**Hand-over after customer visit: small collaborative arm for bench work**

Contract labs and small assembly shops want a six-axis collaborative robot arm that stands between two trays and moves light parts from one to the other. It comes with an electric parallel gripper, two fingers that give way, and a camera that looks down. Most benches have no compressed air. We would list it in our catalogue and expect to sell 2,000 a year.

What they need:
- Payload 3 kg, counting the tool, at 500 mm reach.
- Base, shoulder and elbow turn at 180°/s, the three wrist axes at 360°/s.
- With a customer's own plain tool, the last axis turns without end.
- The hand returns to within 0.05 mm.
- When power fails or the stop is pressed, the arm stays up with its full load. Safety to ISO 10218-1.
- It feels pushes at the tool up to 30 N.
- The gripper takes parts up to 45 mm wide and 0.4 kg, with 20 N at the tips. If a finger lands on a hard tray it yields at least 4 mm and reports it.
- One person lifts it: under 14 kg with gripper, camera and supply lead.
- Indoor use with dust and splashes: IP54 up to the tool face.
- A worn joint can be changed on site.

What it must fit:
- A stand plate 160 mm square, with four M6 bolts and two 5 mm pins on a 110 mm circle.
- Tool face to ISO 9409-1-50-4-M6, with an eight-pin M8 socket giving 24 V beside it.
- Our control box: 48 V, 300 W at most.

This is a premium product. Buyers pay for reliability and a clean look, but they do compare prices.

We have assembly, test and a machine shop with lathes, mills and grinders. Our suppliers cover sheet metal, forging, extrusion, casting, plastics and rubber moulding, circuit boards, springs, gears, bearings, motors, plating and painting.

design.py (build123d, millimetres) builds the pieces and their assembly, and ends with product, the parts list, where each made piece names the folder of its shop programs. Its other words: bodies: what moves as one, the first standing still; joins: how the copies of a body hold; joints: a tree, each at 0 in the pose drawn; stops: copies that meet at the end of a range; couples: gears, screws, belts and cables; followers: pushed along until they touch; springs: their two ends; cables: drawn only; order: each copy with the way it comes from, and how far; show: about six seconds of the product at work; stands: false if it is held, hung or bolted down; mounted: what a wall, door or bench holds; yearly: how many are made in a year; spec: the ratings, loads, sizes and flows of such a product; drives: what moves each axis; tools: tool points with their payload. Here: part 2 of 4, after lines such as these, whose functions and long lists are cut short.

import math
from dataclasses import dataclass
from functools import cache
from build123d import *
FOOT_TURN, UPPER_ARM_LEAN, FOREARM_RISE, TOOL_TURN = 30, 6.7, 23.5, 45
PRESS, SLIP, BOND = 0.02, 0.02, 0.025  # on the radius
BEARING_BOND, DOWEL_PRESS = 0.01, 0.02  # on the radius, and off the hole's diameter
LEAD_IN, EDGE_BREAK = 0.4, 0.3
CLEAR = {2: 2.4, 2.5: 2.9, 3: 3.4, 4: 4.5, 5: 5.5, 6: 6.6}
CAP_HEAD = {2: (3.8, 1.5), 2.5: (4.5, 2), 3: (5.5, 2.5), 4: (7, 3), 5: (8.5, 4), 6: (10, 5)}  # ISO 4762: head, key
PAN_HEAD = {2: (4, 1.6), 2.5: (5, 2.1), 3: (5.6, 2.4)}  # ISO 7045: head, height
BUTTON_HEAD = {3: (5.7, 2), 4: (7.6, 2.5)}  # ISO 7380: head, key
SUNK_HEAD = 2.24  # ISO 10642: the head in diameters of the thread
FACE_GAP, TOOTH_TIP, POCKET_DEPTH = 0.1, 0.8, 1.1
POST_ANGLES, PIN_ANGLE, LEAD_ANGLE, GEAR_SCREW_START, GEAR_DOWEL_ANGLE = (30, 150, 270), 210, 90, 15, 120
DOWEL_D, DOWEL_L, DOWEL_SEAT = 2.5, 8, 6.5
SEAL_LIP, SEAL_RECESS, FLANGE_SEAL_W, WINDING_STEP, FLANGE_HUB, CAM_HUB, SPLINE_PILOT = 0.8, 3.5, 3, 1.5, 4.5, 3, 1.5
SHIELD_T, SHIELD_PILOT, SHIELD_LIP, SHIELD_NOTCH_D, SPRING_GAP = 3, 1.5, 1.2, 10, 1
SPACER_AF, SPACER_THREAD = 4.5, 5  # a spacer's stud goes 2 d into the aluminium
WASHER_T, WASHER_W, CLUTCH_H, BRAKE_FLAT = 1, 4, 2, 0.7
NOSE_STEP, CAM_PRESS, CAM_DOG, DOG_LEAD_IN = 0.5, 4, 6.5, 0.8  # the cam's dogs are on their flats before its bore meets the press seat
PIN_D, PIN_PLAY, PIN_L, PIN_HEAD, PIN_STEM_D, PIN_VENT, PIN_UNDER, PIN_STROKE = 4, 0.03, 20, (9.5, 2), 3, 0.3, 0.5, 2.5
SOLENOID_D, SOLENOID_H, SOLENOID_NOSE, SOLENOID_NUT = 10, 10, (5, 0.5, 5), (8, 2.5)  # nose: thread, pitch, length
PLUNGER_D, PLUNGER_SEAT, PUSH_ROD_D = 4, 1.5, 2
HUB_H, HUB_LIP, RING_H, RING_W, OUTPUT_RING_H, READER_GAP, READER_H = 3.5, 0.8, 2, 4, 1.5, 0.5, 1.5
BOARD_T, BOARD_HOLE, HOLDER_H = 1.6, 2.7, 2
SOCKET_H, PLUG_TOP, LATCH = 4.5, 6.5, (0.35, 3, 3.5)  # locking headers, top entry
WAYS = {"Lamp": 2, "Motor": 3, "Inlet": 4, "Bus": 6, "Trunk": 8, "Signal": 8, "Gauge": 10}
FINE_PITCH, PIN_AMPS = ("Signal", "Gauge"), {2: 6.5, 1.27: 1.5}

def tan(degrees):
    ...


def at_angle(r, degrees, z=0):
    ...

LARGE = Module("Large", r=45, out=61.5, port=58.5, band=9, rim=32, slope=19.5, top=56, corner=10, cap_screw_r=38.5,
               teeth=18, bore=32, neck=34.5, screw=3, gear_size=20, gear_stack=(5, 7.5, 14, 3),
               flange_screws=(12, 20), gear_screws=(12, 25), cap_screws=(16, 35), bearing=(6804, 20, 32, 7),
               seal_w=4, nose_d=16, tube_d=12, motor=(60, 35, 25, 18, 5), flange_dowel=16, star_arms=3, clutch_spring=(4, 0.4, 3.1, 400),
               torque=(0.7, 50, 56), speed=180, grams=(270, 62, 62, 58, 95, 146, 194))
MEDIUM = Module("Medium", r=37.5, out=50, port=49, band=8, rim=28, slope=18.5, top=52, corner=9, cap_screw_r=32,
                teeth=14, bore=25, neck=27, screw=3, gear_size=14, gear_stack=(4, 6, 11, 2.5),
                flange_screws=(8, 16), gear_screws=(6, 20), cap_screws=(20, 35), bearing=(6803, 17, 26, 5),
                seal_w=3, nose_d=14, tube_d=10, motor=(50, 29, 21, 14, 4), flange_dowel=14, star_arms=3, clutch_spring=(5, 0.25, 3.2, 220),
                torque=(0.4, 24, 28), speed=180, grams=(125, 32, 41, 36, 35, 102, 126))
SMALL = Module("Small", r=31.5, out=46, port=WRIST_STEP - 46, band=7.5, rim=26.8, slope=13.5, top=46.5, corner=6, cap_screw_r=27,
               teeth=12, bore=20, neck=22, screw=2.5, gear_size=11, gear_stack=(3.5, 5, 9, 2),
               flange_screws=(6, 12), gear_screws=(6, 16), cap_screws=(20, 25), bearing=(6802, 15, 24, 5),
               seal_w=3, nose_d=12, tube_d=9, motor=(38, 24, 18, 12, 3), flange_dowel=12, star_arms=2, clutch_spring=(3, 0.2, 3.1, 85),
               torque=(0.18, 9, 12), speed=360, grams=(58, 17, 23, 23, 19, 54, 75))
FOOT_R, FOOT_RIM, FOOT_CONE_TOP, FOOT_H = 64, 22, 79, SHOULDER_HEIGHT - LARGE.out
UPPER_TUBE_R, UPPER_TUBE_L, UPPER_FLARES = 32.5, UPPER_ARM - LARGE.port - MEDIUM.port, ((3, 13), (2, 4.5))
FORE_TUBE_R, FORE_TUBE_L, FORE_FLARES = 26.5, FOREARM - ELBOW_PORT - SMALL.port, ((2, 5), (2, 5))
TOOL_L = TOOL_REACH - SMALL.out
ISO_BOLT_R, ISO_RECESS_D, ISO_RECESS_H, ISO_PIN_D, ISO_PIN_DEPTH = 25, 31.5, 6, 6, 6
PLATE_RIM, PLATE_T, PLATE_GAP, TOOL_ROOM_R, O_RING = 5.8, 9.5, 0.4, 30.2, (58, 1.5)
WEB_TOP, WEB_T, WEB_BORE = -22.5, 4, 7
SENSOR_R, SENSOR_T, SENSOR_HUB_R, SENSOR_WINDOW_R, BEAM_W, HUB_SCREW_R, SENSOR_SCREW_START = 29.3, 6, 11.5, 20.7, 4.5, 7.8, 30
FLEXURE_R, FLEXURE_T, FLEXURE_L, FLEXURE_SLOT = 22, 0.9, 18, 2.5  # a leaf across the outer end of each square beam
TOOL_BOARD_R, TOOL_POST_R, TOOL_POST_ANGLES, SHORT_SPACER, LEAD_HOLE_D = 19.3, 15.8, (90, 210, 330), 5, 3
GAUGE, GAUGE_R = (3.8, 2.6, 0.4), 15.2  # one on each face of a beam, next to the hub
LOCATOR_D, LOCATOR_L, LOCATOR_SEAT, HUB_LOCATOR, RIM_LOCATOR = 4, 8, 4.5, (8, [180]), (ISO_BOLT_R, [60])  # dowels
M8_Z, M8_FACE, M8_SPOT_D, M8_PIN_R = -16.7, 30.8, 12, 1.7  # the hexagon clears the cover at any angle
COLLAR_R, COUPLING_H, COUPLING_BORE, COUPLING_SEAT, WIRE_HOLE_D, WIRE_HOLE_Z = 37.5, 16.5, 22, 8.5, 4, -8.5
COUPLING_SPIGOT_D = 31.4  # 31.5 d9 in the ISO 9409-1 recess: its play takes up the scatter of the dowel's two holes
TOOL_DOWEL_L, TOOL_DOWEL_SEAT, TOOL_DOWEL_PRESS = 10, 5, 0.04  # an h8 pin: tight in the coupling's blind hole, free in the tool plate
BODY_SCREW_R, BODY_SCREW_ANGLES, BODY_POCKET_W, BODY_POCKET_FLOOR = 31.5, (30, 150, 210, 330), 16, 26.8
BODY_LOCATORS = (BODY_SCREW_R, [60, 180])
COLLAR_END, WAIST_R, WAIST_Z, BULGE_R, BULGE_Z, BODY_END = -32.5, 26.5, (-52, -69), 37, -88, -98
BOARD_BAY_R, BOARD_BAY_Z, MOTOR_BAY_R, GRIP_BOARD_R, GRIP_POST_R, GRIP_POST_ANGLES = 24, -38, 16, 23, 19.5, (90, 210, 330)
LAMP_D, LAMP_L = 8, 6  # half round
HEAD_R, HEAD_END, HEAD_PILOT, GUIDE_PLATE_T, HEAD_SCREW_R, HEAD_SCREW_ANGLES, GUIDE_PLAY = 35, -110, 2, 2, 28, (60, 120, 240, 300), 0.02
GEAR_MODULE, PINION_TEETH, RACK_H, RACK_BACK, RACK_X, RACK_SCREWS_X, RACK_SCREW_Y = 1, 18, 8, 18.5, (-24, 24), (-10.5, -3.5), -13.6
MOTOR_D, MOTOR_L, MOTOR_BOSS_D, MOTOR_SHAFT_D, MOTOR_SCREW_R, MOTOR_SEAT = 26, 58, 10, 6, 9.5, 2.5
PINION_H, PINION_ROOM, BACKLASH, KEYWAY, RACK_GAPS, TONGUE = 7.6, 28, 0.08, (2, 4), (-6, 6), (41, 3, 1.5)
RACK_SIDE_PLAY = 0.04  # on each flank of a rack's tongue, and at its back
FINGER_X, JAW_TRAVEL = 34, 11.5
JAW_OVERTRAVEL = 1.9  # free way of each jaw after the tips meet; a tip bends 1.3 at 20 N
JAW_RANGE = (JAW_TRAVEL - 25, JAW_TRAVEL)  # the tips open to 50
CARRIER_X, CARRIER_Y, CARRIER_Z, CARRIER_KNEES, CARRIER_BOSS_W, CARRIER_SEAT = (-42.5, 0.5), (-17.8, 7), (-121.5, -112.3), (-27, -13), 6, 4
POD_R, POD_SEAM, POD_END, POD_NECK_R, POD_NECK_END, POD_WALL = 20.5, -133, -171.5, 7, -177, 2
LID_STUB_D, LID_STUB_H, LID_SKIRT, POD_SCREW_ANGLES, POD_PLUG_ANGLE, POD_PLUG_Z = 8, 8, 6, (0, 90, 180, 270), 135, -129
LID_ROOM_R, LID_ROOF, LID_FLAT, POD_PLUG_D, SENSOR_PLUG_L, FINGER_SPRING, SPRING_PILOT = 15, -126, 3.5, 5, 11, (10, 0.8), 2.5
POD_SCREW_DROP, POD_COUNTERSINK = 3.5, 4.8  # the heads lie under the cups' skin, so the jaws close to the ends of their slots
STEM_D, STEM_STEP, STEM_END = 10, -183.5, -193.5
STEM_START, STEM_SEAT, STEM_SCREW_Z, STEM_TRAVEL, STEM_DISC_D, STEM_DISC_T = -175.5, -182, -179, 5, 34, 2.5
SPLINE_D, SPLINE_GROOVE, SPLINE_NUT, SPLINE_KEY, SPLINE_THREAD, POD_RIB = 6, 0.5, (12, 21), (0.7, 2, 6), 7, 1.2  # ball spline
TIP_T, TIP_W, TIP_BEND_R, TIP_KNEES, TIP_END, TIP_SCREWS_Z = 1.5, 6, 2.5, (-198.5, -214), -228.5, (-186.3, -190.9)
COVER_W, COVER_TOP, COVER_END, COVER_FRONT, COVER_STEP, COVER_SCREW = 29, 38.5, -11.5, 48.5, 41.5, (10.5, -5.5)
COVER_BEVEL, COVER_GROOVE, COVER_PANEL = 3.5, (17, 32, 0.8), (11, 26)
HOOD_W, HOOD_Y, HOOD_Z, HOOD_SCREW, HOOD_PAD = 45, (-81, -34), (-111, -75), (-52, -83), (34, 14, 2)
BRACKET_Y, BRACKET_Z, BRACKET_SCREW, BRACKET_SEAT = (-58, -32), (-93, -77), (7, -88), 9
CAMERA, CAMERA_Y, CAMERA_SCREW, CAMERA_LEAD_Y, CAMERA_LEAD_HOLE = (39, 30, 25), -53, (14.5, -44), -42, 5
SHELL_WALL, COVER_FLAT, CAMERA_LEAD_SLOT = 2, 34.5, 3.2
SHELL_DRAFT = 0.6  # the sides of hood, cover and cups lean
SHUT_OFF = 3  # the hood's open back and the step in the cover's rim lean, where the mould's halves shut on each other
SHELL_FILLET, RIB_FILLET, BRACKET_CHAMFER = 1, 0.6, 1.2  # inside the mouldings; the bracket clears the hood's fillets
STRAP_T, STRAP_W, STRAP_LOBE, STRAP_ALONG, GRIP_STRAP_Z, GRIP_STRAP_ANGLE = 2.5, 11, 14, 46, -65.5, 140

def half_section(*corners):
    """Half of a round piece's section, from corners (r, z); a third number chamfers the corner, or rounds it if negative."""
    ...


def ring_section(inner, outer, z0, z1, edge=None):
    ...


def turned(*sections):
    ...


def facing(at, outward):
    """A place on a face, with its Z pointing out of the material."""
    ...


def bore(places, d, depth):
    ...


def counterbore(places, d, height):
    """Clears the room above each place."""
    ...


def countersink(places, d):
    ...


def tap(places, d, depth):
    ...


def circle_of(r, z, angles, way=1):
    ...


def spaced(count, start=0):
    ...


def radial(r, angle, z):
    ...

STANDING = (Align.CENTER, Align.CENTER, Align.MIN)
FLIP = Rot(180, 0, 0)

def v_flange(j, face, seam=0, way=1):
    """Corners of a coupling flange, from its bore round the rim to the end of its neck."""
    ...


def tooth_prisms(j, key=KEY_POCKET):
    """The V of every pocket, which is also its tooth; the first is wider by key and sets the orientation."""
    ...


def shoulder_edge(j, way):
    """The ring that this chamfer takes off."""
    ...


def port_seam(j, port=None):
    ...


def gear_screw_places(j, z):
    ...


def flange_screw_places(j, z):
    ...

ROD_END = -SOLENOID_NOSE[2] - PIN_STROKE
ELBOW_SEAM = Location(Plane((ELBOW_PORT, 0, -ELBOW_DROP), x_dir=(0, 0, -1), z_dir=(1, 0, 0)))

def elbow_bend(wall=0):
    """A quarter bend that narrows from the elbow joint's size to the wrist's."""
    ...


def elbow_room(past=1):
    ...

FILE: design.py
def make_elbow_piece():
    with BuildPart() as elbow:
        add(elbow_bend())
        for j, seam in ((MEDIUM, Pos()), (SMALL, ELBOW_SEAM)):
            with Locations(seam):
                add(turned(half_section((0, -FACE_GAP), *v_flange(j, FACE_GAP, way=-1)[1:-1], (j.neck, -j.half - 1), (0, -j.half - 1))))
                add([tooth_prisms(j), shoulder_edge(j, -1)], mode=Mode.SUBTRACT)
        add(elbow_room(), mode=Mode.SUBTRACT)
    return elbow.part


# ================================================================ Tool flange
PLATE_TOP, WEB_END = PLATE_T - TOOL_L, WEB_TOP - WEB_T
BEAM_UNDER = PLATE_TOP + SENSOR_T - BEAM_W


def locators(pattern, z, way=1):
    return circle_of(pattern[0], z, pattern[1], way)


def flange_body_section():
    j, end = SMALL, PLATE_RIM + PLATE_GAP - TOOL_L
    return half_section(*v_flange(j, FACE_GAP, way=-1), (j.r, -j.half, EDGE_BREAK), (j.r, end, EDGE_BREAK), (TOOL_ROOM_R, end, LEAD_IN), (TOOL_ROOM_R, WEB_END - 1),
                        (SENSOR_HUB_R, WEB_END - 1, 0.3), (SENSOR_HUB_R, WEB_END), (WEB_BORE / 2, WEB_END), (WEB_BORE / 2, WEB_TOP), (j.bore, WEB_TOP))


def make_flange_body():
    with BuildPart() as body:
        revolve(flange_body_section(), Axis.Z)
        add(tooth_prisms(SMALL), mode=Mode.SUBTRACT)
        bore(circle_of(HUB_SCREW_R, WEB_TOP, spaced(4, 45)), CLEAR[4], WEB_T)
        bore(locators(HUB_LOCATOR, WEB_TOP), LOCATOR_D + SLIP, WEB_T)
        bore(circle_of(TOOL_POST_R, WEB_TOP, TOOL_POST_ANGLES), 2.5, WEB_T + 1)
        bore([(TOOL_POST_R, 0, WEB_TOP)], LEAD_HOLE_D, WEB_T + 1)
        counterbore([radial(M8_FACE, 270, M8_Z)], M8_SPOT_D, 2)
        bore([radial(M8_FACE, 270, M8_Z)], 8, M8_FACE - SMALL.bore + 1)
    return body.part


def sensing_body_section():
    top = PLATE_TOP + SENSOR_T
    return half_section((2.5, BEAM_UNDER), (SENSOR_WINDOW_R, BEAM_UNDER), (SENSOR_WINDOW_R, PLATE_TOP, 0.3), (SENSOR_R, PLATE_TOP, 0.3), (SENSOR_R, top, 0.3),
                        (SENSOR_HUB_R - SLIP, top), (SENSOR_HUB_R - SLIP, WEB_END, 0.3), (2.5, WEB_END))


def sensor_windows():
    with BuildSketch(Plane.XY.offset(PLATE_TOP)) as windows:
        Circle(SENSOR_WINDOW_R - 0.5)
        for turn in (0, 90):
            Rectangle(2 * FLEXURE_R, FLEXURE_L, rotation=turn)
        Circle(SENSOR_HUB_R + 0.5, mode=Mode.SUBTRACT)
        for turn in (0, 90):
            Rectangle(2 * SENSOR_R, BEAM_W, rotation=turn, mode=Mode.SUBTRACT)
        fillet(windows.vertices(), 1.8)
    return windows.sketch


def flexure_slots():
    with BuildSketch(Plane.XY.offset(PLATE_TOP)) as slots:
        with PolarLocations(FLEXURE_R + FLEXURE_T + FLEXURE_SLOT / 2, 4):
            SlotOverall(FLEXURE_L, FLEXURE_SLOT, rotation=90)
    return slots.sketch


def flexure_reliefs():
    """They keep the leaves off the tool plate."""
    with BuildSketch(Plane.XY.offset(BEAM_UNDER)) as reliefs:
        with PolarLocations(FLEXURE_R, 4):
            RectangleRounded(10, FLEXURE_L + 1, 2.3)
    return reliefs.sketch


def beam_faces():
    """The middle of every gauge, with X along its beam; the upper face of a beam comes first."""
    return [Rot(0, 0, a) * Pos(GAUGE_R, 0, BEAM_UNDER + BEAM_W / 2) * Rot(turn, 0, 0) * Pos(0, 0, BEAM_W / 2) for a in spaced(4) for turn in spaced(4)]


def make_sensing_body():  # a hub on four gauged beams
    """The leaves give way along their beams, so a sideways force bends the two beams that lie across it.
    The gauges see about 1.5 microstrain a newton on all three axes; 12 N m of tilt gives half the yield stress."""
    with BuildPart() as sensor:
        revolve(sensing_body_section(), Axis.Z)
        extrude(sensor_windows(), SENSOR_T, mode=Mode.SUBTRACT)
        extrude(flexure_slots(), SENSOR_T, mode=Mode.SUBTRACT)
        extrude(flexure_reliefs(), -SENSOR_T, mode=Mode.SUBTRACT)
        bore(circle_of(HUB_SCREW_R, WEB_END, spaced(4, 45)), 4, WEB_END - PLATE_TOP)
        bore(circle_of(ISO_BOLT_R, PLATE_TOP + SENSOR_T, spaced(4, SENSOR_SCREW_START)), CLEAR[3], SENSOR_T)
        bore(locators(HUB_LOCATOR, WEB_END), LOCATOR_D - DOWEL_PRESS, LOCATOR_SEAT)
        bore(locators(RIM_LOCATOR, PLATE_TOP + SENSOR_T), LOCATOR_D + SLIP, SENSOR_T)
    return sensor.part


O_RING_Z = PLATE_RIM - TOOL_L + 1.9


def tool_plate_section():
    face, rim, spigot, groove = -TOOL_L, PLATE_RIM - TOOL_L, TOOL_ROOM_R - 0.3, O_RING[0] / 2
    return half_section((0, face + ISO_RECESS_H), (ISO_RECESS_D / 2, face + ISO_RECESS_H), (ISO_RECESS_D / 2, face, 0.5), (SMALL.r, face, 0.5), (SMALL.r, rim, 0.3),
                        (spigot, rim), (spigot, O_RING_Z - 1), (groove, O_RING_Z - 1), (groove, O_RING_Z + 1), (spigot, O_RING_Z + 1), (spigot, PLATE_TOP, 0.3),
                        (SENSOR_WINDOW_R - SLIP, PLATE_TOP), (SENSOR_WINDOW_R - SLIP, PLATE_TOP + 0.6), (0, PLATE_TOP + 0.6))


def make_tool_plate():  # ISO 9409-1-50-4-M6
    with BuildPart() as plate:
        revolve(tool_plate_section(), Axis.Z)
        bore(circle_of(ISO_BOLT_R, -TOOL_L, spaced(4, 45), -1), 6, PLATE_T + 1)
        bore(circle_of(ISO_BOLT_R, -TOOL_L, [270], -1), ISO_PIN_D, ISO_PIN_DEPTH)
        countersink(circle_of(ISO_BOLT_R, -TOOL_L, [270], -1), ISO_PIN_D + 2 * LEAD_IN)
        tap(circle_of(ISO_BOLT_R, PLATE_TOP, spaced(4, SENSOR_SCREW_START)), 3, 5)
        bore(locators(RIM_LOCATOR, PLATE_TOP), LOCATOR_D - DOWEL_PRESS, LOCATOR_SEAT)
    return plate.part


# ================================================================ Gripper
def coupling_section():
    return half_section((COUPLING_BORE / 2, 3), (COUPLING_SPIGOT_D / 2, 3, 0.5), (COUPLING_SPIGOT_D / 2, 0), (COLLAR_R, 0, 0.5), (COLLAR_R, -COUPLING_H, 0.4),
                        (COUPLING_BORE / 2, -COUPLING_H, 0.5))


def cover_screw_places(y):
    return [facing((way * COVER_SCREW[0], -y, COVER_SCREW[1]), (0, -1, 0)) for way in (-1, 1)]


def make_coupling():
    with BuildPart() as coupling:
        revolve(coupling_section(), Axis.Z)
        bolts = circle_of(ISO_BOLT_R, -COUPLING_SEAT, spaced(4, 45), -1)
        bore(bolts, CLEAR[6], COUPLING_SEAT)
        counterbore(bolts, 11, COUPLING_H)
        bore(circle_of(ISO_BOLT_R, 0, [270]), ISO_PIN_D - TOOL_DOWEL_PRESS, TOOL_DOWEL_SEAT)
        countersink(circle_of(ISO_BOLT_R, 0, [270]), ISO_PIN_D + 2 * LEAD_IN)
        tap(circle_of(BODY_SCREW_R, -COUPLING_H, BODY_SCREW_ANGLES, -1), 5, 10.5)
        bore(locators(BODY_LOCATORS, -COUPLING_H, -1), LOCATOR_D + SLIP, LOCATOR_SEAT)
        # Flat for the connector cover, and the lead's way in
        with Locations((0, -COVER_FLAT, COVER_END)):
            Box(2 * COVER_W, 5, -COVER_END, align=(Align.CENTER, Align.MAX, Align.MIN), mode=Mode.SUBTRACT)
        with BuildSketch(Plane.XZ.offset(SMALL.r)):
            SlotCenterToCenter(-2 * WIRE_HOLE_Z, WIRE_HOLE_D, rotation=90)
        extrude(amount=5, mode=Mode.SUBTRACT)
        bore([radial(SMALL.r, 270, WIRE_HOLE_Z)], WIRE_HOLE_D, SMALL.r - COUPLING_BORE / 2 + 1)
        tap(cover_screw_places(COVER_FLAT), 3, 6)
    return coupling.part


def gripper_body_section():
    return half_section((BOARD_BAY_R, -COUPLING_H, 0.5), (COLLAR_R, -COUPLING_H, 0.4), (COLLAR_R, COLLAR_END, 0.5), (COLLAR_R - 2, COLLAR_END, -2.1),
                        (WAIST_R, WAIST_Z[0], -10), (WAIST_R, WAIST_Z[1], -10), (BULGE_R, BULGE_Z, -14), (BULGE_R, BODY_END, 1.5),
                        (MOTOR_BAY_R, BODY_END, 0.5), (MOTOR_BAY_R, BOARD_BAY_Z), (BOARD_BAY_R, BOARD_BAY_Z))


def bracket_screw_places(y):
    return [facing((way * BRACKET_SCREW[0], y, BRACKET_SCREW[1]), (0, -1, 0)) for way in (-1, 1)]


def body_pocket(angle):
    """Room for a screw's head. Its floor is square to the radius, which leaves a full wall to the board bay."""
    with BuildSketch(Plane(at_angle(BODY_POCKET_FLOOR, angle, COLLAR_END), x_dir=at_angle(1, angle + 90), z_dir=at_angle(1, angle))) as pocket:
        RectangleRounded(BODY_POCKET_W, COLLAR_END - WAIST_Z[0], 3.3, align=(Align.CENTER, Align.MAX))
    return pocket.sketch


def make_gripper_body():
    with BuildPart() as body:
        revolve(gripper_body_section(), Axis.Z)
        for angle in BODY_SCREW_ANGLES:
            extrude(body_pocket(angle), COLLAR_R, mode=Mode.SUBTRACT)
        bore(circle_of(BODY_SCREW_R, -COUPLING_H, BODY_SCREW_ANGLES), CLEAR[5], -COUPLING_H - COLLAR_END)
        bore(locators(BODY_LOCATORS, -COUPLING_H), LOCATOR_D - DOWEL_PRESS, LOCATOR_SEAT)
        counterbore([radial(BOARD_BAY_R - 2, 270, -COUPLING_H)], LAMP_D, COLLAR_R)
        tap(circle_of(GRIP_POST_R, BOARD_BAY_Z, GRIP_POST_ANGLES), 2.5, SPACER_THREAD + 1)
        tap(circle_of(HEAD_SCREW_R, BODY_END, HEAD_SCREW_ANGLES, -1), 3, 7)
        # Flat for the camera bracket
        with Locations((0, BRACKET_Y[1], WAIST_Z[1])):
            Box(2 * BULGE_R, 10, BULGE_R, align=(Align.CENTER, Align.MAX, Align.MAX), mode=Mode.SUBTRACT)
        tap(bracket_screw_places(BRACKET_Y[1]), 4, 8.5)
    return body.part


RACK_TOP, MOTOR_Z = HEAD_END + GUIDE_PLAY + RACK_H, BODY_END + HEAD_PILOT


def guide_head_section():
    return half_section((MOTOR_BOSS_D / 2, MOTOR_Z, LEAD_IN), (MOTOR_BAY_R - SLIP, MOTOR_Z, LEAD_IN), (MOTOR_BAY_R - SLIP, BODY_END), (HEAD_R, BODY_END, 0.3),
                        (HEAD_R, HEAD_END, 0.5), (MOTOR_BOSS_D / 2, HEAD_END))


PINION_R, TONGUE_Y = GEAR_MODULE * PINION_TEETH / 2, TONGUE[1] / 2 - RACK_BACK
CHANNEL_Y = (PINION_R - GEAR_MODULE - 0.3, RACK_BACK + RACK_SIDE_PLAY)


def make_guide_head():
    with BuildPart() as head:
        revolve(guide_head_section(), Axis.Z)
        with BuildSketch(Plane.XY.offset(HEAD_END)):  # two channels run through for the racks, with the pinion's room between them
            with Locations(*[(0, way * sum(CHANNEL_Y) / 2) for way in (1, -1)]):
                Rectangle(2 * HEAD_R, CHANNEL_Y[1] - CHANNEL_Y[0])
            Rectangle(PINION_ROOM, sum(CHANNEL_Y))
        extrude(amount=RACK_H + 2 * GUIDE_PLAY, mode=Mode.SUBTRACT)
        with BuildSketch(Plane.XY.offset(RACK_TOP)):  # grooves for the racks' tongues
            with Locations((0, TONGUE_Y), (0, -TONGUE_Y)):
                Rectangle(2 * HEAD_R, TONGUE[1] + 2 * RACK_SIDE_PLAY)
        extrude(amount=TONGUE[2] + 0.2, mode=Mode.SUBTRACT)
        bore(circle_of(HEAD_SCREW_R, HEAD_END, HEAD_SCREW_ANGLES, -1), CLEAR[3], BODY_END - HEAD_END)
        seats = circle_of(MOTOR_SCREW_R, MOTOR_Z - MOTOR_SEAT, spaced(2), -1)
        bore(seats, CLEAR[3], MOTOR_SEAT)
        counterbore(seats, 6, RACK_H)
    return head.part


def make_guide_plate():
    with BuildPart() as plate:
        with BuildSketch():
            Circle(HEAD_R - 0.5)
            with Locations(*[at_angle(HEAD_SCREW_R, a) for a in HEAD_SCREW_ANGLES]):
                Circle(CLEAR[3] / 2, mode=Mode.SUBTRACT)
            # The slots' outer ends stop the open jaws; closing, the tips meet first
            outer, inner = RACK_SCREWS_X[0] + JAW_RANGE[0], RACK_SCREWS_X[1] + JAW_RANGE[1] + JAW_OVERTRAVEL
            with Locations(*[Rot(0, 0, a) * Pos((outer + inner) / 2, RACK_SCREW_Y) for a in spaced(2)]):
                SlotCenterToCenter(inner - outer, CARRIER_BOSS_W + 0.8, mode=Mode.SUBTRACT)
        extrude(amount=GUIDE_PLATE_T)
    return plate.part


def make_pinion():
    base, root, tip = PINION_R * math.cos(math.radians(20)), PINION_R - 1.25 * GEAR_MODULE, PINION_R + GEAR_MODULE
    involute = lambda r: math.degrees(math.tan(math.acos(base / r)) - math.acos(base / r))
    half_tooth = lambda r: 90 / PINION_TEETH - math.degrees(BACKLASH / 2 / PINION_R) + involute(PINION_R) - involute(r)
    with BuildSketch() as tooth:
        with BuildLine():
            flanks = [Spline(*[at_angle(r, way * half_tooth(r)) for r in (base + (tip - base) * k / 5 for k in range(6))]) for way in (1, -1)]
            ThreePointArc(flanks[0] @ 1, (tip, 0), flanks[1] @ 1)
            Polyline(flanks[0] @ 0, at_angle(root - 0.2, half_tooth(base)), at_angle(root - 0.2, -half_tooth(base)), flanks[1] @ 0)
        make_face()
    with BuildPart() as pinion:
        with BuildSketch():
            Circle(root)
            with PolarLocations(0, PINION_TEETH):
                add(tooth.sketch)
            Circle(MOTOR_SHAFT_D / 2, mode=Mode.SUBTRACT)
            Rectangle(KEYWAY[1], KEYWAY[0], align=(Align.MIN, Align.CENTER), mode=Mode.SUBTRACT)
        extrude(amount=PINION_H)
    return pinion.part


def rack_outline():
    with BuildSketch() as outline:
        with Locations((RACK_X[0], -RACK_BACK)):
            Rectangle(RACK_X[1] - RACK_X[0], RACK_BACK - PINION_R + GEAR_MODULE, align=Align.MIN)
        fillet(outline.vertices().group_by(Axis.Y)[0], 3)
    return outline.sketch


def rack_tongue():
    with BuildSketch(Plane.XY.offset(RACK_H)) as tongue:
        with Locations((sum(RACK_X) / 2, TONGUE_Y)):
            SlotOverall(*TONGUE[:2])
    return tongue.sketch


def make_rack():
    pitch, root = math.pi * GEAR_MODULE, -PINION_R - 1.25 * GEAR_MODULE
    with BuildPart() as rack:
        with BuildSketch():
            add(rack_outline())
            gap = lambda y: pitch / 4 + BACKLASH / 2 + (y - 1.25 * GEAR_MODULE) * tan(20)
            with Locations(*[(k * pitch, root) for k in range(RACK_GAPS[0], RACK_GAPS[1] + 1)]):
                Polygon((-gap(0), 0), (gap(0), 0), (gap(3), 3), (-gap(3), 3), align=None, mode=Mode.SUBTRACT)
        extrude(amount=RACK_H)
        extrude(rack_tongue(), TONGUE[2])
        bore([(x, RACK_SCREW_Y, RACK_H) for x in RACK_SCREWS_X], 3, RACK_H)
    return rack.part


LOCK_Z = CARRIER_Z[0] + 4.5


def carrier_outline():
    (outer, inner), (front, rear) = CARRIER_X, CARRIER_Y
    with BuildSketch(Plane.XY.offset(CARRIER_Z[0])) as outline:
        Polygon((outer, rear), (outer, -rear), (CARRIER_KNEES[1], front), (inner, front), (inner, 2 * RACK_SCREW_Y - front), (CARRIER_KNEES[0], rear), align=None)
        fillet(outline.vertices(), 2)
    return outline.sketch


def make_finger_carrier():
    low, high = CARRIER_Z
    with BuildPart() as carrier:
        extrude(carrier_outline(), high - low)
        with BuildSketch(Plane.XY.offset(high)):
            with Locations((sum(RACK_SCREWS_X) / 2, RACK_SCREW_Y)):
                SlotCenterToCenter(RACK_SCREWS_X[1] - RACK_SCREWS_X[0], CARRIER_BOSS_W)
        extrude(amount=RACK_TOP - RACK_H - high)
        seats = [facing((x, RACK_SCREW_Y, low + CARRIER_SEAT), (0, 0, -1)) for x in RACK_SCREWS_X]
        bore(seats, CLEAR[3], 10)
        counterbore(seats, 6, CARRIER_SEAT)
        bore([(-FINGER_X, 0, high)], LID_STUB_D, high - low)
        bore([facing((CARRIER_X[0], 0, LOCK_Z), (-1, 0, 0))], 4, -CARRIER_X[0] - FINGER_X)
    return carrier.part


POD_SCREW_Z, POD_FLOOR, STEM_TOP = POD_SEAM - POD_SCREW_DROP, POD_END + POD_WALL, POD_SEAM - LID_SKIRT - STEM_TRAVEL
NUT_TOP, SPLINE_TOP, NECK_HOLE_R = POD_FLOOR + SPLINE_NUT[1], STEM_TOP - STEM_DISC_T, STEM_D / 2 + 0.3


def finger_lid_section():
    top, skirt, stub = CARRIER_Z[0], POD_R - POD_WALL - 0.2, LID_STUB_D / 2 - SLIP
    return half_section((0, top + LID_STUB_H), (stub, top + LID_STUB_H, 0.5), (stub, top), (POD_R, top, -8), (POD_R, POD_SEAM), (skirt, POD_SEAM),
                        (skirt, POD_SEAM - LID_SKIRT, 0.5), (LID_ROOM_R, POD_SEAM - LID_SKIRT), (LID_ROOM_R, LID_ROOF), (0, LID_ROOF))


def make_finger_lid():
    with BuildPart() as lid:
        revolve(finger_lid_section(), Axis.Z)
        with Locations(*[Rot(0, 0, a) * Pos(LID_FLAT, 0, CARRIER_Z[0] + 1) for a in spaced(2)]):
            Box(2, LID_STUB_D, LID_STUB_H, align=(Align.MIN, Align.CENTER, Align.MIN), mode=Mode.SUBTRACT)
        bore([radial(POD_R, a, POD_SCREW_Z) for a in POD_SCREW_ANGLES], 2, POD_R - LID_ROOM_R + 1)
        bore([radial(POD_R, POD_PLUG_ANGLE, POD_PLUG_Z)], POD_PLUG_D, POD_R - LID_ROOM_R + 1)
    return lid.part


def finger_cup_section():
    """A boss on the floor takes the ball spline's nut."""
    low, lean, seat = POD_R - (POD_SEAM - POD_END) * tan(SHELL_DRAFT), SPLINE_NUT[1] * tan(SHELL_DRAFT), SPLINE_NUT[0] / 2 + BOND
    return half_section((NECK_HOLE_R + 0.2, POD_FLOOR), (seat, POD_FLOOR), (seat + lean, NUT_TOP - 1), (seat + POD_WALL - lean, NUT_TOP - 1),
                        (seat + POD_WALL, POD_FLOOR, -SHELL_FILLET), (low - POD_WALL, POD_FLOOR, -5), (POD_R - POD_WALL, POD_SEAM), (POD_R, POD_SEAM), (low, POD_END, -7),
                        (POD_NECK_R + 0.3, POD_END, -1.5), (POD_NECK_R, POD_NECK_END), (NECK_HOLE_R, POD_NECK_END))


def cup_moulding():
    inner, outer = SPLINE_NUT[0] / 2 + POD_WALL / 2, POD_R - POD_WALL / 2 - 0.4
    with BuildPart() as cup:
        shell = revolve(finger_cup_section(), Axis.Z)
        with BuildSketch(Plane.XY.offset(NUT_TOP - 2)):  # four ribs stay the boss
            with PolarLocations((inner + outer) / 2, 4, 45):
                Rectangle(outer - inner, POD_RIB)
        ribs = extrude(amount=POD_FLOOR - NUT_TOP + 1.5, taper=-SHELL_DRAFT, mode=Mode.PRIVATE)
        ribs &= turned(half_section((0, POD_FLOOR - 1), (outer, POD_FLOOR - 1, -5), (outer + 0.4, NUT_TOP), (0, NUT_TOP)))
        ribs = add(ribs)
        fillet(new_edges(shell, ribs, combined=cup.part), RIB_FILLET)
        with BuildSketch(Plane.XY.offset((POD_FLOOR + NUT_TOP - SPLINE_KEY[2]) / 2 - 0.5)):  # keyway
            Rectangle(SPLINE_KEY[1] + 0.1, SPLINE_NUT[0] / 2 + SPLINE_KEY[0] + 0.1, align=(Align.CENTER, Align.MIN))
        extrude(amount=SPLINE_NUT[1], taper=-SHELL_DRAFT, mode=Mode.SUBTRACT)
    return cup.part


def make_finger_cup():
    with BuildPart() as cup:
        add(cup_moulding())
        bore([radial(POD_R, a, POD_SCREW_Z) for a in POD_SCREW_ANGLES], CLEAR[2], 2 * POD_WALL)
        countersink([radial(POD_R, a, POD_SCREW_Z) for a in POD_SCREW_ANGLES], POD_COUNTERSINK)
    return cup.part


def finger_disc_section():
    """Its hub rests on the spline's nut, and its face is the proximity sensor's target."""
    pilot, hole = FINGER_SPRING[0] / 2 - FINGER_SPRING[1] - 0.2, CLEAR[3] / 2
    return half_section((hole, STEM_TOP + SPRING_PILOT), (pilot, STEM_TOP + SPRING_PILOT, 0.5), (pilot, STEM_TOP), (STEM_DISC_D / 2, STEM_TOP, 0.3),
                        (STEM_DISC_D / 2, SPLINE_TOP, 0.3), (STEM_D / 2, SPLINE_TOP), (STEM_D / 2, NUT_TOP), (SPLINE_D / 2 + 0.05, NUT_TOP),
                        (SPLINE_D / 2 + 0.05, SPLINE_TOP), (hole, SPLINE_TOP))


def make_finger_disc():
    with BuildPart() as disc:
        revolve(finger_disc_section(), Axis.Z)
    return disc.part


def finger_stem_section():
    socket = SPLINE_D / 2 + BEARING_BOND
    return half_section((0, STEM_SEAT), (socket, STEM_SEAT), (socket, STEM_START, 0.3), (STEM_D / 2, STEM_START, 0.4),
                        (STEM_D / 2, STEM_STEP, 0.4), (4, STEM_STEP), (4, STEM_END, 0.4), (0, STEM_END))


STEM_SCREW = radial(STEM_D / 2, 0, STEM_SCREW_Z)  # bears in one of the spline's grooves

def make_finger_stem():
    with BuildPart() as stem:
        revolve(finger_stem_section(), Axis.Z)
        with Locations((0, 0, STEM_STEP)):
            Box(STEM_D, STEM_D + 2, STEM_STEP - STEM_END, align=(Align.MAX, Align.CENTER, Align.MAX), mode=Mode.SUBTRACT)
        bore([facing((0, 0, z), (-1, 0, 0)) for z in TIP_SCREWS_Z], 2, STEM_D)
        bore([STEM_SCREW], 2.5, STEM_D / 2)
    return stem.part


def make_fingertip():
    reach = FINGER_X - JAW_TRAVEL
    with BuildPart() as tip:
        with BuildSketch(Plane.XZ):
            with BuildLine():
                FilletPolyline(*[(x - TIP_T / 2, z) for x, z in ((0, STEM_STEP), (0, TIP_KNEES[0]), (reach, TIP_KNEES[1]), (reach, TIP_END))],
                               radius=TIP_BEND_R + TIP_T / 2)
            trace(line_width=TIP_T)
        extrude(amount=TIP_W / 2, both=True)
        bore([facing((0, 0, z), (1, 0, 0)) for z in TIP_SCREWS_Z], CLEAR[2], TIP_T)
    return tip.part


def cover_body(wall=0):
    with BuildPart() as body:
        for low, high, front, narrow in ((0, COVER_TOP, COVER_FRONT, 0), (COVER_END, 10, COVER_STEP, 0.4)):
            with BuildSketch(Plane.XZ.offset(SMALL.r - 6)):
                with Locations((0, (low + high) / 2)):
                    RectangleRounded(COVER_W - narrow - 2 * wall, high - low - 2 * wall, 3 - wall)
            extrude(amount=front - wall - SMALL.r + 6, taper=SHELL_DRAFT)
        if not wall:
            chamfer(body.faces().sort_by(Axis.Y)[0].edges(), 1.2)
        for way in (1, -1):  # the upright front edges are bevelled
            split(bisect_by=Plane((way * (COVER_W / 2 - COVER_BEVEL), -COVER_FRONT, 0), z_dir=(way, -1, 0)).offset(-wall), keep=Keep.BOTTOM)
    return body.part


def cover_seat():
    """What the connector cover sits on: the tool flange, with a gap, and the coupling's flat."""
    with BuildPart() as seat:
        Cylinder(SMALL.r + 0.3, 4 * COVER_TOP)
        with BuildSketch(Plane.YZ):
            Polygon((-COVER_FLAT, 0), (-COVER_FLAT, -2 * COVER_TOP), (0, -2 * COVER_TOP), (0, COVER_FLAT * tan(SHUT_OFF)), align=None)
        extrude(amount=2 * COVER_W, both=True)
    return Pos(0, 0, 0.3) * seat.part


def make_connector_cover():
    with BuildPart() as cover:
        add(cover_body())
        add(cover_body(SHELL_WALL), mode=Mode.SUBTRACT)
        with Locations(*cover_screw_places(COVER_FLAT)):
            Cone(3.1, 3.3, COVER_STEP - COVER_FLAT - 1, align=STANDING)
            Cone(CLEAR[3] / 2, CLEAR[3] / 2 + 0.1, COVER_STEP - COVER_FLAT, align=STANDING, mode=Mode.SUBTRACT)
        add(cover_seat(), mode=Mode.SUBTRACT)
        with BuildSketch(Plane.XZ.offset(COVER_FRONT)):
            with Locations((0, COVER_TOP / 2)):
                RectangleRounded(*COVER_GROOVE[:2], 4)
        extrude(amount=-COVER_GROOVE[2], taper=30, mode=Mode.SUBTRACT)
        with BuildSketch(Plane.XZ.offset(COVER_FRONT - COVER_GROOVE[2])):
            with Locations((0, COVER_TOP / 2)):
                RectangleRounded(*COVER_PANEL, 1.5)
        extrude(amount=COVER_GROOVE[2], taper=30)
    return cover.part


BRACKET_W = HOOD_W - 2 * SHELL_WALL - 0.7


def hood_screw_places(x):
    return [facing((way * x, *HOOD_SCREW), (way, 0, 0)) for way in (-1, 1)]


def camera_screw_places():
    return [Pos(way * CAMERA_SCREW[0], CAMERA_SCREW[1], BRACKET_Z[0] + 12) for way in (-1, 1)]


def lead_slot():
    """The camera's lead is laid in from the gripper's side, with its plug on."""
    with BuildSketch(Plane.XY.offset(BRACKET_Z[0])) as slot:
        with Locations((0, CAMERA_LEAD_Y)):
            Circle(CAMERA_LEAD_HOLE / 2)
            Rectangle(CAMERA_LEAD_SLOT, BRACKET_Y[1] - CAMERA_LEAD_Y + 1, align=(Align.CENTER, Align.MIN))
    return slot.sketch


def make_camera_bracket():
    with BuildPart() as bracket:
        with BuildSketch(Plane.XY.offset(BRACKET_Z[0])):
            with Locations((0, sum(BRACKET_Y) / 2)):
                RectangleRounded(BRACKET_W, BRACKET_Y[1] - BRACKET_Y[0], 1)
        extrude(amount=BRACKET_Z[1] - BRACKET_Z[0])
        for way in (1, -1):
            split(bisect_by=Plane((way * (BRACKET_W / 2 - BRACKET_CHAMFER), 0, BRACKET_Z[1]), z_dir=(way, 0, 1)), keep=Keep.BOTTOM)
        seats = bracket_screw_places(BRACKET_Y[1] - BRACKET_SEAT)
        bore(seats, CLEAR[4], BRACKET_SEAT)
        counterbore(seats, 8, BRACKET_W)
        tap(hood_screw_places(BRACKET_W / 2), 4, 7.2)
        bore(camera_screw_places(), CLEAR[3], 12)
        counterbore(camera_screw_places(), 6, 6)
        extrude(lead_slot(), BRACKET_Z[1] - BRACKET_Z[0], mode=Mode.SUBTRACT)
    return bracket.part


def hood_body(wall=0):
    """The hood's outside, or with a wall the room in it, which is open below and toward the gripper."""
    with BuildPart() as body:
        with BuildSketch(Plane.XY.offset(HOOD_Z[0])) as plan:
            with Locations((0, HOOD_Y[0] + wall)):
                Rectangle(HOOD_W - 2 * wall, -HOOD_Y[0], align=(Align.CENTER, Align.MIN))
            fillet(plan.vertices().group_by(Axis.Y)[0], SHELL_FILLET + 0.5 if wall else 2)
        extrude(amount=HOOD_Z[1] - HOOD_Z[0] - wall, taper=SHELL_DRAFT)
        if wall:
            fillet(body.faces().sort_by(Axis.Z)[-1].edges(), SHELL_FILLET)
        with BuildSketch(Plane.XY.offset(HOOD_Z[1] - wall)) as pad:  # the roof is raised round the lead
            with Locations((0, HOOD_Y[1] - HOOD_PAD[1] - 0.5 + wall)):
                Rectangle(HOOD_PAD[0] - 2 * wall, 2 * HOOD_PAD[1], align=(Align.CENTER, Align.MIN))
            fillet(pad.vertices().group_by(Axis.Y)[0], SHELL_FILLET + 0.5 if wall else 2)
        extrude(amount=HOOD_PAD[2], taper=SHELL_DRAFT)
        if wall:
            fillet(body.faces().sort_by(Axis.Z)[-1].edges(), SHELL_FILLET)
        split(bisect_by=Plane((0, HOOD_Y[1] - 0.5, HOOD_Z[1]), z_dir=(0, 1, tan(SHUT_OFF))), keep=Keep.BOTTOM)
    return body.part


def hood_moulding():
    with BuildPart() as hood:
        add(hood_body())
        add(hood_body(SHELL_WALL), mode=Mode.SUBTRACT)
        extrude(lead_slot(), HOOD_Z[1] + HOOD_PAD[2] - BRACKET_Z[0], mode=Mode.SUBTRACT)
    return hood.part


def make_camera_hood():
    with BuildPart() as hood:
        add(hood_moulding())
        bore(hood_screw_places(HOOD_W / 2), CLEAR[4], 2 * SHELL_WALL)
    return hood.part


def round_board(r, post_r, angles, lead_r):
    with BuildPart() as board:
        Cylinder(r, BOARD_T, align=STANDING)
        with Locations((lead_r, 0)):
            Hole(LEAD_HOLE_D / 2)
        with Locations(*[at_angle(post_r, a) for a in angles]):
            Hole(BOARD_HOLE / 2)
    return board.part


def make_tool_board():
    return round_board(TOOL_BOARD_R, TOOL_POST_R, TOOL_POST_ANGLES, TOOL_POST_R)


def make_gripper_board():
    return round_board(GRIP_BOARD_R, GRIP_POST_R, GRIP_POST_ANGLES, 0)


# ================================================================ Bought parts
def make_cap_screw(d, length):  # ISO 4762
    head, key = CAP_HEAD[d]
    with BuildPart() as screw:
        revolve(half_section((0, -length), (d / 2, -length, 0.12 * d), (d / 2, 0), (head / 2, 0), (head / 2, d, 0.1 * d), (0, d)), Axis.Z)
        with BuildSketch(Plane.XY.offset(d)):
            RegularPolygon(key / 2, 6, major_radius=False)
        extrude(amount=-0.55 * d, mode=Mode.SUBTRACT)
    return screw.part


def make_pan_screw(d, length):  # ISO 7045
    head, height = PAN_HEAD[d]
    with BuildPart() as screw:
        revolve(half_section((0, -length), (d / 2, -length, 0.12 * d), (d / 2, 0), (head / 2, 0), (head / 2, height, -0.55 * height), (0, height)), Axis.Z)
        with BuildSketch(Plane.XY.offset(height)):
            for turn in (0, 90):
                Rectangle(0.5 * head, 0.2 * d, rotation=turn)
        extrude(amount=-0.6 * height, mode=Mode.SUBTRACT)
    return screw.part


def make_button_screw(d, length):  # ISO 7380
    (head, key), height = BUTTON_HEAD[d], 0.55 * d
    with BuildPart() as screw:
        with BuildSketch(Plane.XZ):
            with BuildLine():
                rim, crown = (head / 2, 0.15 * height), (0.4 * d, height)
                Polyline(crown, (0, height), (0, -length), (0.38 * d, -length), (d / 2, 0.12 * d - length), (d / 2, 0), (head / 2, 0), rim)
                RadiusArc(crown, rim, head / 2)
            make_face()
        revolve(axis=Axis.Z)
        with BuildSketch(Plane.XY.offset(height)):
            RegularPolygon(key / 2, 6, major_radius=False)
        extrude(amount=-0.6 * height, mode=Mode.SUBTRACT)
    return screw.part


def make_sunk_screw(d, length):  # ISO 10642
    head = SUNK_HEAD * d / 2
    with BuildPart() as screw:
        revolve(half_section((0, -length), (d / 2, -length, 0.12 * d), (d / 2, d / 2 - head), (head, 0), (0, 0)), Axis.Z)
        with BuildSketch():
            RegularPolygon(0.32 * d, 6, major_radius=False)
        extrude(amount=-0.44 * d, mode=Mode.SUBTRACT)
    return screw.part


def make_set_screw(d, length):  # ISO 4026
    with BuildPart() as screw:
        revolve(half_section((0, -length), (d / 2, -length, 0.12 * d), (d / 2, 0), (0, 0)), Axis.Z)
        with BuildSketch():
            RegularPolygon(d / 4, 6, major_radius=False)
        extrude(amount=-0.4 * d, mode=Mode.SUBTRACT)
    return screw.part


def make_nut(d, across, height):  # ISO 4035
    with BuildPart() as nut:
        with BuildSketch():
            RegularPolygon(across / 2, 6, major_radius=False)
            Circle(d / 2, mode=Mode.SUBTRACT)
        extrude(amount=height)
    return nut.part


def make_ring(inner, outer, z0, z1, edge=None):
    return turned(ring_section(inner, outer, z0, z1, edge))


def make_coil_spring(outside, wire, length):
    return make_ring(outside / 2 - wire, outside / 2, 0, length)


def make_dowel(d, length):  # ISO 2338
    return turned(half_section((0, 0), (d / 2, 0, 0.12 * d), (d / 2, length, 0.12 * d), (0, length)))


def make_spacer(length, stud):
    with BuildPart() as spacer:
        with BuildSketch():
            RegularPolygon(SPACER_AF / 2, 6, major_radius=False)
        extrude(amount=length)
        revolve(half_section((0, -stud), (1.25, -stud, 0.3), (1.25, 0), (0, 0)), Axis.Z)
        bore([(0, 0, length)], 2.5, 4.2)
    return spacer.part


def ball_track(j, play):
    r, middle = j.shaft_r + 0.32 * (j.ball_r - j.shaft_r) + play, j.ball_w / 2
    return [(r, 0), (r, middle - 0.6), (r + 0.5, middle), (r, middle + 0.6), (r, j.ball_w)]


def make_bearing_inner(j):
    return turned(half_section((j.shaft_r, j.ball_w), (j.shaft_r, 0), *ball_track(j, 0)))


def make_bearing_outer(j):
    return turned(half_section(*ball_track(j, 0.02), (j.ball_r, j.ball_w, 0.3), (j.ball_r, 0, 0.3)))


def make_wave_washer(inner, outer, height=SPRING_GAP):
    """Drawn 0.15 into the faces on both sides."""
    rims = [Edge.make_spline([at_angle(r, a, height / 2 * (1 + math.cos(math.radians(3 * a))) - 0.15) for a in spaced(36)], periodic=True) for r in (inner, outer)]
    with BuildPart() as washer:
        add(Solid.extrude(Face.make_surface_from_curves(*rims), (0, 0, 0.3)))
    return washer.part


def make_clutch_spring(j):
    return make_wave_washer(j.step_r + 0.5, j.step_r + WASHER_W - 0.2, CLUTCH_H)


def roller_track(j, play):
    middle = (j.z_roller + j.z_hat) / 2 + 1
    return [(j.race_r + play, middle - 1.5), (j.race_r + play + 1.5, middle), (j.race_r + play, middle + 1.5)]


def make_roller_inner(j):
    """Its rim centres the circular spline."""
    inner, rim, top = j.pitch_r + 0.8, j.z_roller - SPLINE_PILOT, j.z_hat - 1
    with BuildPart() as ring:
        revolve(half_section((inner, j.z_roller), (j.bore, j.z_roller), (j.bore, rim, LEAD_IN), (j.race_r, rim, 0.3), *roller_track(j, 0), (j.race_r, top), (inner, top)), Axis.Z)
        bore(flange_screw_places(j, j.z_roller), j.screw, top - j.z_roller)
        bore(circle_of(j.flange_screw_r, j.z_roller, [0], -1), DOWEL_D + 0.04, 5)
    return ring.part


def make_roller_outer(j):
    inner, low = j.race_r + 0.05, j.z_roller + 0.5
    with BuildPart() as ring:
        revolve(half_section((inner, low), *roller_track(j, 0.05), (inner, j.z_hat), (j.seat_r - SLIP / 2, j.z_hat, 0.3), (j.seat_r - SLIP / 2, low, 0.3)), Axis.Z)
        bore(gear_screw_places(j, low), CLEAR[j.screw], j.z_hat)
        bore(circle_of(j.gear_screw_r, j.z_hat, [GEAR_DOWEL_ANGLE]), DOWEL_D + 0.04, 3)
    return ring.part


def make_circular_spline(j):
    with BuildPart() as spline:
        revolve(ring_section(j.pitch_r + 0.05, j.bore - SLIP / 2, j.z_spline, j.z_roller, 0.3), Axis.Z)
        bore(flange_screw_places(j, j.z_spline), CLEAR[j.screw], j.z_roller)
        bore(circle_of(j.flange_screw_r, j.z_spline, [0], -1), DOWEL_D + 0.04, j.z_roller)
    return spline.part


def make_flexspline(j):
    cup, mouth, brim = j.pitch_r - 0.4, j.z_spline + 0.4, j.z_hat + 0.4
    with BuildPart() as spline:
        revolve(half_section((cup, mouth), (j.pitch_r, mouth), (j.pitch_r, j.z_hat, -0.6), (j.seat_r - SLIP, j.z_hat), (j.seat_r - SLIP, j.z_wall, 0.5),
                             (j.race_r, j.z_wall), (j.race_r, brim), (cup, brim, -1)), Axis.Z)
        bore(gear_screw_places(j, j.z_hat), CLEAR[j.screw], j.z_wall)
        bore(circle_of(j.gear_screw_r, j.z_hat, [GEAR_DOWEL_ANGLE], -1), DOWEL_D + 0.04, j.z_wall)
    return spline.part


def make_wave_generator(j):
    """The oval cam with its thin ball bearing; a slot with a flared mouth in its hub takes the shaft's flats."""
    major, slot, end = j.pitch_r - 0.45, j.cam_flat + 0.05, j.z_cam + CAM_DOG
    side = [(slot, j.z_cam), (slot, end - DOG_LEAD_IN), (slot + DOG_LEAD_IN, end)]
    with BuildPart() as cam:
        with BuildSketch(Plane.XY.offset(j.z_spline + 0.6)):
            Ellipse(major, major - 2 * j.pitch_r / 100)
        extrude(amount=j.z_roller - j.z_spline - 0.6)
        revolve(ring_section(0, j.cam_r + 3, j.z_roller, end), Axis.Z)
        with BuildSketch(Plane.XZ):
            Polygon(*side, *[(-x, z) for x, z in side[::-1]], align=None)
        extrude(amount=j.pitch_r, both=True, mode=Mode.SUBTRACT)
        revolve(half_section((0, 0), (j.cam_r, 0), (j.cam_r, j.z_cam - LEAD_IN), (j.cam_r + LEAD_IN * tan(30), j.z_cam), (0, j.z_cam)), Axis.Z, mode=Mode.SUBTRACT)
    return cam.part


def make_shaft_seal(r, width):
    """Drawn free: over its seat's size outside, and under its shaft's at the lip."""
    return turned(half_section((r + 3.1, 0, 0.3), (r + 3.1, width, 0.3), (r + 0.6, width), (r - 0.15, 1.2), (r - 0.15, 0.6), (r + 0.7, 0.6), (r + 1.3, width - 0.9),
                               (r + 2.1, width - 0.9), (r + 2.1, 0)))


def make_cable_bush(j):
    r = j.tube_r - 1
    return turned(half_section((r - 0.6, -TOOTH_TIP - 1, -0.5), (r + 1.5, -TOOTH_TIP - 1), (r + 1.5, -TOOTH_TIP), (r + SLIP, -TOOTH_TIP), (r + SLIP, 5, 0.3), (r - 0.6, 5)))


def make_stator(j):
    inner, outer, coil, end = j.rotor_r + 0.5, j.stator_r - BOND, j.stator_r - WINDING_STEP - 0.6, j.z_stack + j.stack
    return turned(half_section((inner, j.z_stack), (inner + 0.5, j.z_stack), (inner + 0.5, j.z_stack - j.winding, 1), (coil, j.z_stack - j.winding, 1), (coil, j.z_stack),
                               (outer, j.z_stack, 0.5), (outer, end), (coil, end), (coil, end + j.winding, 1), (inner + 0.5, end + j.winding, 1), (inner + 0.5, end), (inner, end)))


def make_solenoid():
    (thread, _, nose), room, hole = SOLENOID_NOSE, PLUNGER_D / 2 + 0.04, PUSH_ROD_D / 2 + 0.04
    return turned(half_section((hole, -nose), (thread / 2, -nose, 0.3), (thread / 2, 0), (SOLENOID_D / 2, 0), (SOLENOID_D / 2, SOLENOID_H, 1), (0, SOLENOID_H),
                               (0, SOLENOID_H - 1), (room, SOLENOID_H - 1), (room, PLUNGER_SEAT), (hole, PLUNGER_SEAT)))


def make_plunger():
    """Drawn pulled in; its rod only bears on the brake pin's end."""
    top = SOLENOID_H - 1 - PIN_STROKE
    return turned(half_section((0, ROD_END), (PUSH_ROD_D / 2, ROD_END, 0.2), (PUSH_ROD_D / 2, PLUNGER_SEAT), (PLUNGER_D / 2, PLUNGER_SEAT), (PLUNGER_D / 2, top), (0, top)))


def make_output_ring(j):
    inner, outer, low = j.journal_r + BEARING_BOND, j.ring_r - 1.6, j.z_ring - OUTPUT_RING_H
    return turned(half_section((inner, low, 0.05), (outer, low, 0.3), (outer, j.z_ring, 0.3), (inner, j.z_ring)))


def make_block(length, width, height):
    with BuildPart() as block:
        Box(length, width, height, align=STANDING)
    return block.part


def make_lamp():
    with BuildPart() as lamp:
        with BuildSketch(Plane.XZ):
            Circle(LAMP_D / 2 - 2 * BOND)
        extrude(amount=-LAMP_L)
        split(bisect_by=Plane.XY.offset(-2 * BOND), keep=Keep.BOTTOM)
    return lamp.part


def contacts(kind):
    """A header's rows, contacts in a row, and pitch."""
    rows = 1 if WAYS[kind] <= 4 else 2
    return rows, WAYS[kind] // rows, 1.27 if kind in FINE_PITCH else 2


def socket_size(kind):
    rows, columns, pitch = contacts(kind)
    return rows * pitch + 3, columns * pitch + 3


def plug_outline(kind):
    width, length = socket_size(kind)
    with BuildSketch(Plane.XY.offset(1)) as outline:
        Rectangle(width - 1.6, length - 1.6)
        Rectangle(width / 2, 2, align=(Align.MIN, Align.CENTER))  # key
    return outline.sketch


def make_header(kind):
    width, length = socket_size(kind)
    with BuildPart() as header:
        Box(width, length, SOCKET_H, align=STANDING)
        extrude(plug_outline(kind), SOCKET_H, mode=Mode.SUBTRACT)
        with Locations((0, 0, LATCH[2] + 0.1)):  # window for the latch
            Box(width, LATCH[1] + 0.4, 1.6, align=(Align.MAX, Align.CENTER, Align.MAX), mode=Mode.SUBTRACT)
    return header.part


def make_plug(kind):
    with BuildPart() as plug:
        extrude(plug_outline(kind), PLUG_TOP - 1)
        with BuildSketch(Plane.XZ.shift_origin((0.8 - socket_size(kind)[0] / 2, 0, LATCH[2]))):
            Polygon((0, 0), (-LATCH[0], 0), (0, -1.3), align=None)
        extrude(amount=LATCH[1] / 2, both=True)
    return plug.part


SLIP_RING_D, SLIP_RING_H, SLIP_STUB_D, SLIP_SLEEVE_L = 12, 12, 4.5, 4.5


def make_slip_ring_case():
    hole, pilot = SMALL.tube_r - 0.95, SMALL.journal_r
    return turned(half_section((hole, HOLDER_H - 1), (pilot, HOLDER_H - 1, 0.2), (pilot, HOLDER_H), (SLIP_RING_D / 2, HOLDER_H),
                               (SLIP_RING_D / 2, SLIP_RING_H), (0, SLIP_RING_H), (0, SLIP_RING_H - 2), (hole, SLIP_RING_H - 2)))


def make_slip_ring_rotor():
    r, end, top = SMALL.tube_r - 1 - 2 * BOND, SMALL.z_tube - SLIP_SLEEVE_L - SMALL.z_parts, SLIP_RING_H - 2.1
    return turned(half_section((0, end), (SLIP_STUB_D / 2, end, 0.4), (SLIP_STUB_D / 2, HOLDER_H - 1), (r, HOLDER_H - 1), (r, top), (0, top)))


def make_slip_ring_sleeve():
    """Drawn free: it is squeezed between the rotor's stub and the cable tube, and lets go when the board is lifted."""
    return make_ring(SLIP_STUB_D / 2 - 0.25, SMALL.tube_r - 1 + 0.1, SMALL.z_tube - SLIP_SLEEVE_L, SMALL.z_tube)


def make_bulkhead_connector(thread, inside, across, outside):
    with BuildPart() as connector:
        revolve(half_section((0, -inside), (thread / 2, -inside, 0.5), (thread / 2, outside, 0.4), (thread / 2 - 1, outside), (thread / 2 - 1, 3), (0, 3)), Axis.Z)
        with BuildSketch():
            RegularPolygon(across / 2, 6, major_radius=False)
        extrude(amount=2.5)
    return connector.part


def make_tool_plug():
    return turned(half_section((0, 3), (3, 3), (3, 6), (4.3, 6), (4.3, 14, 1), (0, 14)))


def make_o_ring():
    with BuildPart() as ring:
        Torus(sum(O_RING) / 2, O_RING[1] / 2)
    return ring.part


def make_gear_motor():
    with BuildPart() as motor:
        revolve(half_section((0, MOTOR_L), (MOTOR_D / 2, MOTOR_L, 1), (MOTOR_D / 2, 0, 0.3), (MOTOR_BOSS_D / 2 - SLIP, 0), (MOTOR_BOSS_D / 2 - SLIP, -3, 0.3),
                             (MOTOR_SHAFT_D / 2 + SLIP, -3), (MOTOR_SHAFT_D / 2 + SLIP, 8), (0, 8)), Axis.Z)
        bore(circle_of(MOTOR_SCREW_R, 0, spaced(2), -1), 3, 5)
    return motor.part


def make_motor_output():
    end = HEAD_END + 0.4 - MOTOR_Z
    with BuildPart() as shaft:
        revolve(half_section((0, 7.95), (MOTOR_SHAFT_D / 2 - BOND, 7.95), (MOTOR_SHAFT_D / 2 - BOND, end, 0.4), (0, end)), Axis.Z)
        with BuildSketch(Plane.YZ.shift_origin((0, 0, end + 4))):  # key DIN 6885 A 2 x 2 x 6
            SlotOverall(6, KEYWAY[0] - 2 * SLIP, rotation=90)
        extrude(amount=KEYWAY[1] - 0.2)
    return shaft.part


def spline_outline(play=0):
    """The shaft's section, with its two ball grooves."""
    with BuildSketch() as outline:
        Circle(SPLINE_D / 2 + play)
        with PolarLocations(SPLINE_D / 2 + play, 2):
            Rectangle(2 * SPLINE_GROOVE, 2.6 - 2 * play, mode=Mode.SUBTRACT)
    return outline.sketch


def make_spline_shaft():
    with BuildPart() as shaft:
        extrude(Pos(0, 0, STEM_SEAT) * spline_outline(), SPLINE_TOP - STEM_SEAT)
        bore([(0, 0, SPLINE_TOP)], 3, SPLINE_THREAD)
    return shaft.part


def make_spline_nut():
    with BuildPart() as nut:
        revolve(half_section((0, 0), (SPLINE_NUT[0] / 2, 0, 0.2), (SPLINE_NUT[0] / 2, SPLINE_NUT[1], 0.2), (0, SPLINE_NUT[1])), Axis.Z)
        with Locations((0, SPLINE_NUT[0] / 2, SPLINE_NUT[1] / 2)):
            Box(SPLINE_KEY[1], 2 * SPLINE_KEY[0], SPLINE_KEY[2])
        extrude(spline_outline(0.005), SPLINE_NUT[1], mode=Mode.SUBTRACT)
    return nut.part


def make_sensor_plug():
    with BuildPart() as plug:
        with BuildSketch():
            RectangleRounded(7.6, 7.6, 1)
        extrude(amount=14)
        Cylinder(POD_PLUG_D / 2 - 0.2, 2 * SENSOR_PLUG_L)
    return plug.part


def make_proximity_sensor():
    with BuildPart() as sensor:
        revolve(ring_section(FINGER_SPRING[0] / 2 + 0.5, LID_ROOM_R - 0.5, LID_ROOF - 6, LID_ROOF), Axis.Z)
        bore([radial(POD_R, POD_PLUG_ANGLE, POD_PLUG_Z)], POD_PLUG_D - 0.4, SENSOR_PLUG_L)
    return sensor.part


def camera_threads():
    return [Pos(way * CAMERA_SCREW[0], CAMERA_SCREW[1] - CAMERA_Y) for way in (-1, 1)]


def make_camera():
    with BuildPart() as camera:
        with BuildSketch():
            RectangleRounded(*CAMERA[:2], 3)
        extrude(amount=-CAMERA[2])
        bore(camera_threads(), 3, 5)
        counterbore([(way * 9, 0, -CAMERA[2]) for way in (-1, 1)], 8, 1)  # lenses
    return camera.part


def make_strap(r, width):
    """Wound round a tube and the three cables beside it."""
    with BuildPart() as strap:
        with BuildSketch():
            for more, mode in ((STRAP_T, Mode.ADD), (0, Mode.SUBTRACT)):
                lobe, centre = STRAP_LOBE + more, r + 4.4 - STRAP_LOBE
                lean = math.degrees(math.acos((r - STRAP_LOBE) / centre))
                on_tube = [at_angle(r + more, way * lean) for way in (1, -1)]
                on_lobe = [Vector(at_angle(lobe, way * lean)) + (centre, 0) for way in (1, -1)]
                with BuildLine():
                    ThreePointArc(on_tube[0], (-r - more, 0), on_tube[1])
                    Line(on_tube[1], on_lobe[1])
                    ThreePointArc(on_lobe[1], (centre + lobe, 0), on_lobe[0])
                    Line(on_lobe[0], on_tube[0])
                make_face(mode=mode)
        extrude(amount=width)
    return strap.part


# ================================================================ Frames, from the foot out
MODULES = {1: LARGE, 2: LARGE, 3: MEDIUM, 4: SMALL, 5: SMALL, 6: SMALL}
FOOT = Rot(0, 0, FOOT_TURN)
CASE, OUTPUT = {}, {}  # by axis: the housing's frame and the output flange's
OUTPUT[1] = FOOT * Pos(0, 0, FOOT_H)
CASE[1] = OUTPUT[1] * Rot(0, 0, -90 - FOOT_TURN)
OUTPUT[2] = CASE[1] * port_seam(LARGE)
CASE[2] = OUTPUT[2] * Rot(0, 0, UPPER_ARM_LEAN)
UPPER_TUBE = CASE[2] * port_seam(LARGE)
CASE[3] = UPPER_TUBE * Pos(0, 0, UPPER_TUBE_L) * FLIP * port_seam(MEDIUM).inverse()
OUTPUT[3] = CASE[3] * Rot(0, 0, 90 + FOREARM_RISE - UPPER_ARM_LEAN)
FORE_TUBE = OUTPUT[3] * ELBOW_SEAM
CASE[4] = FORE_TUBE * Pos(0, 0, FORE_TUBE_L) * FLIP * port_seam(SMALL).inverse()
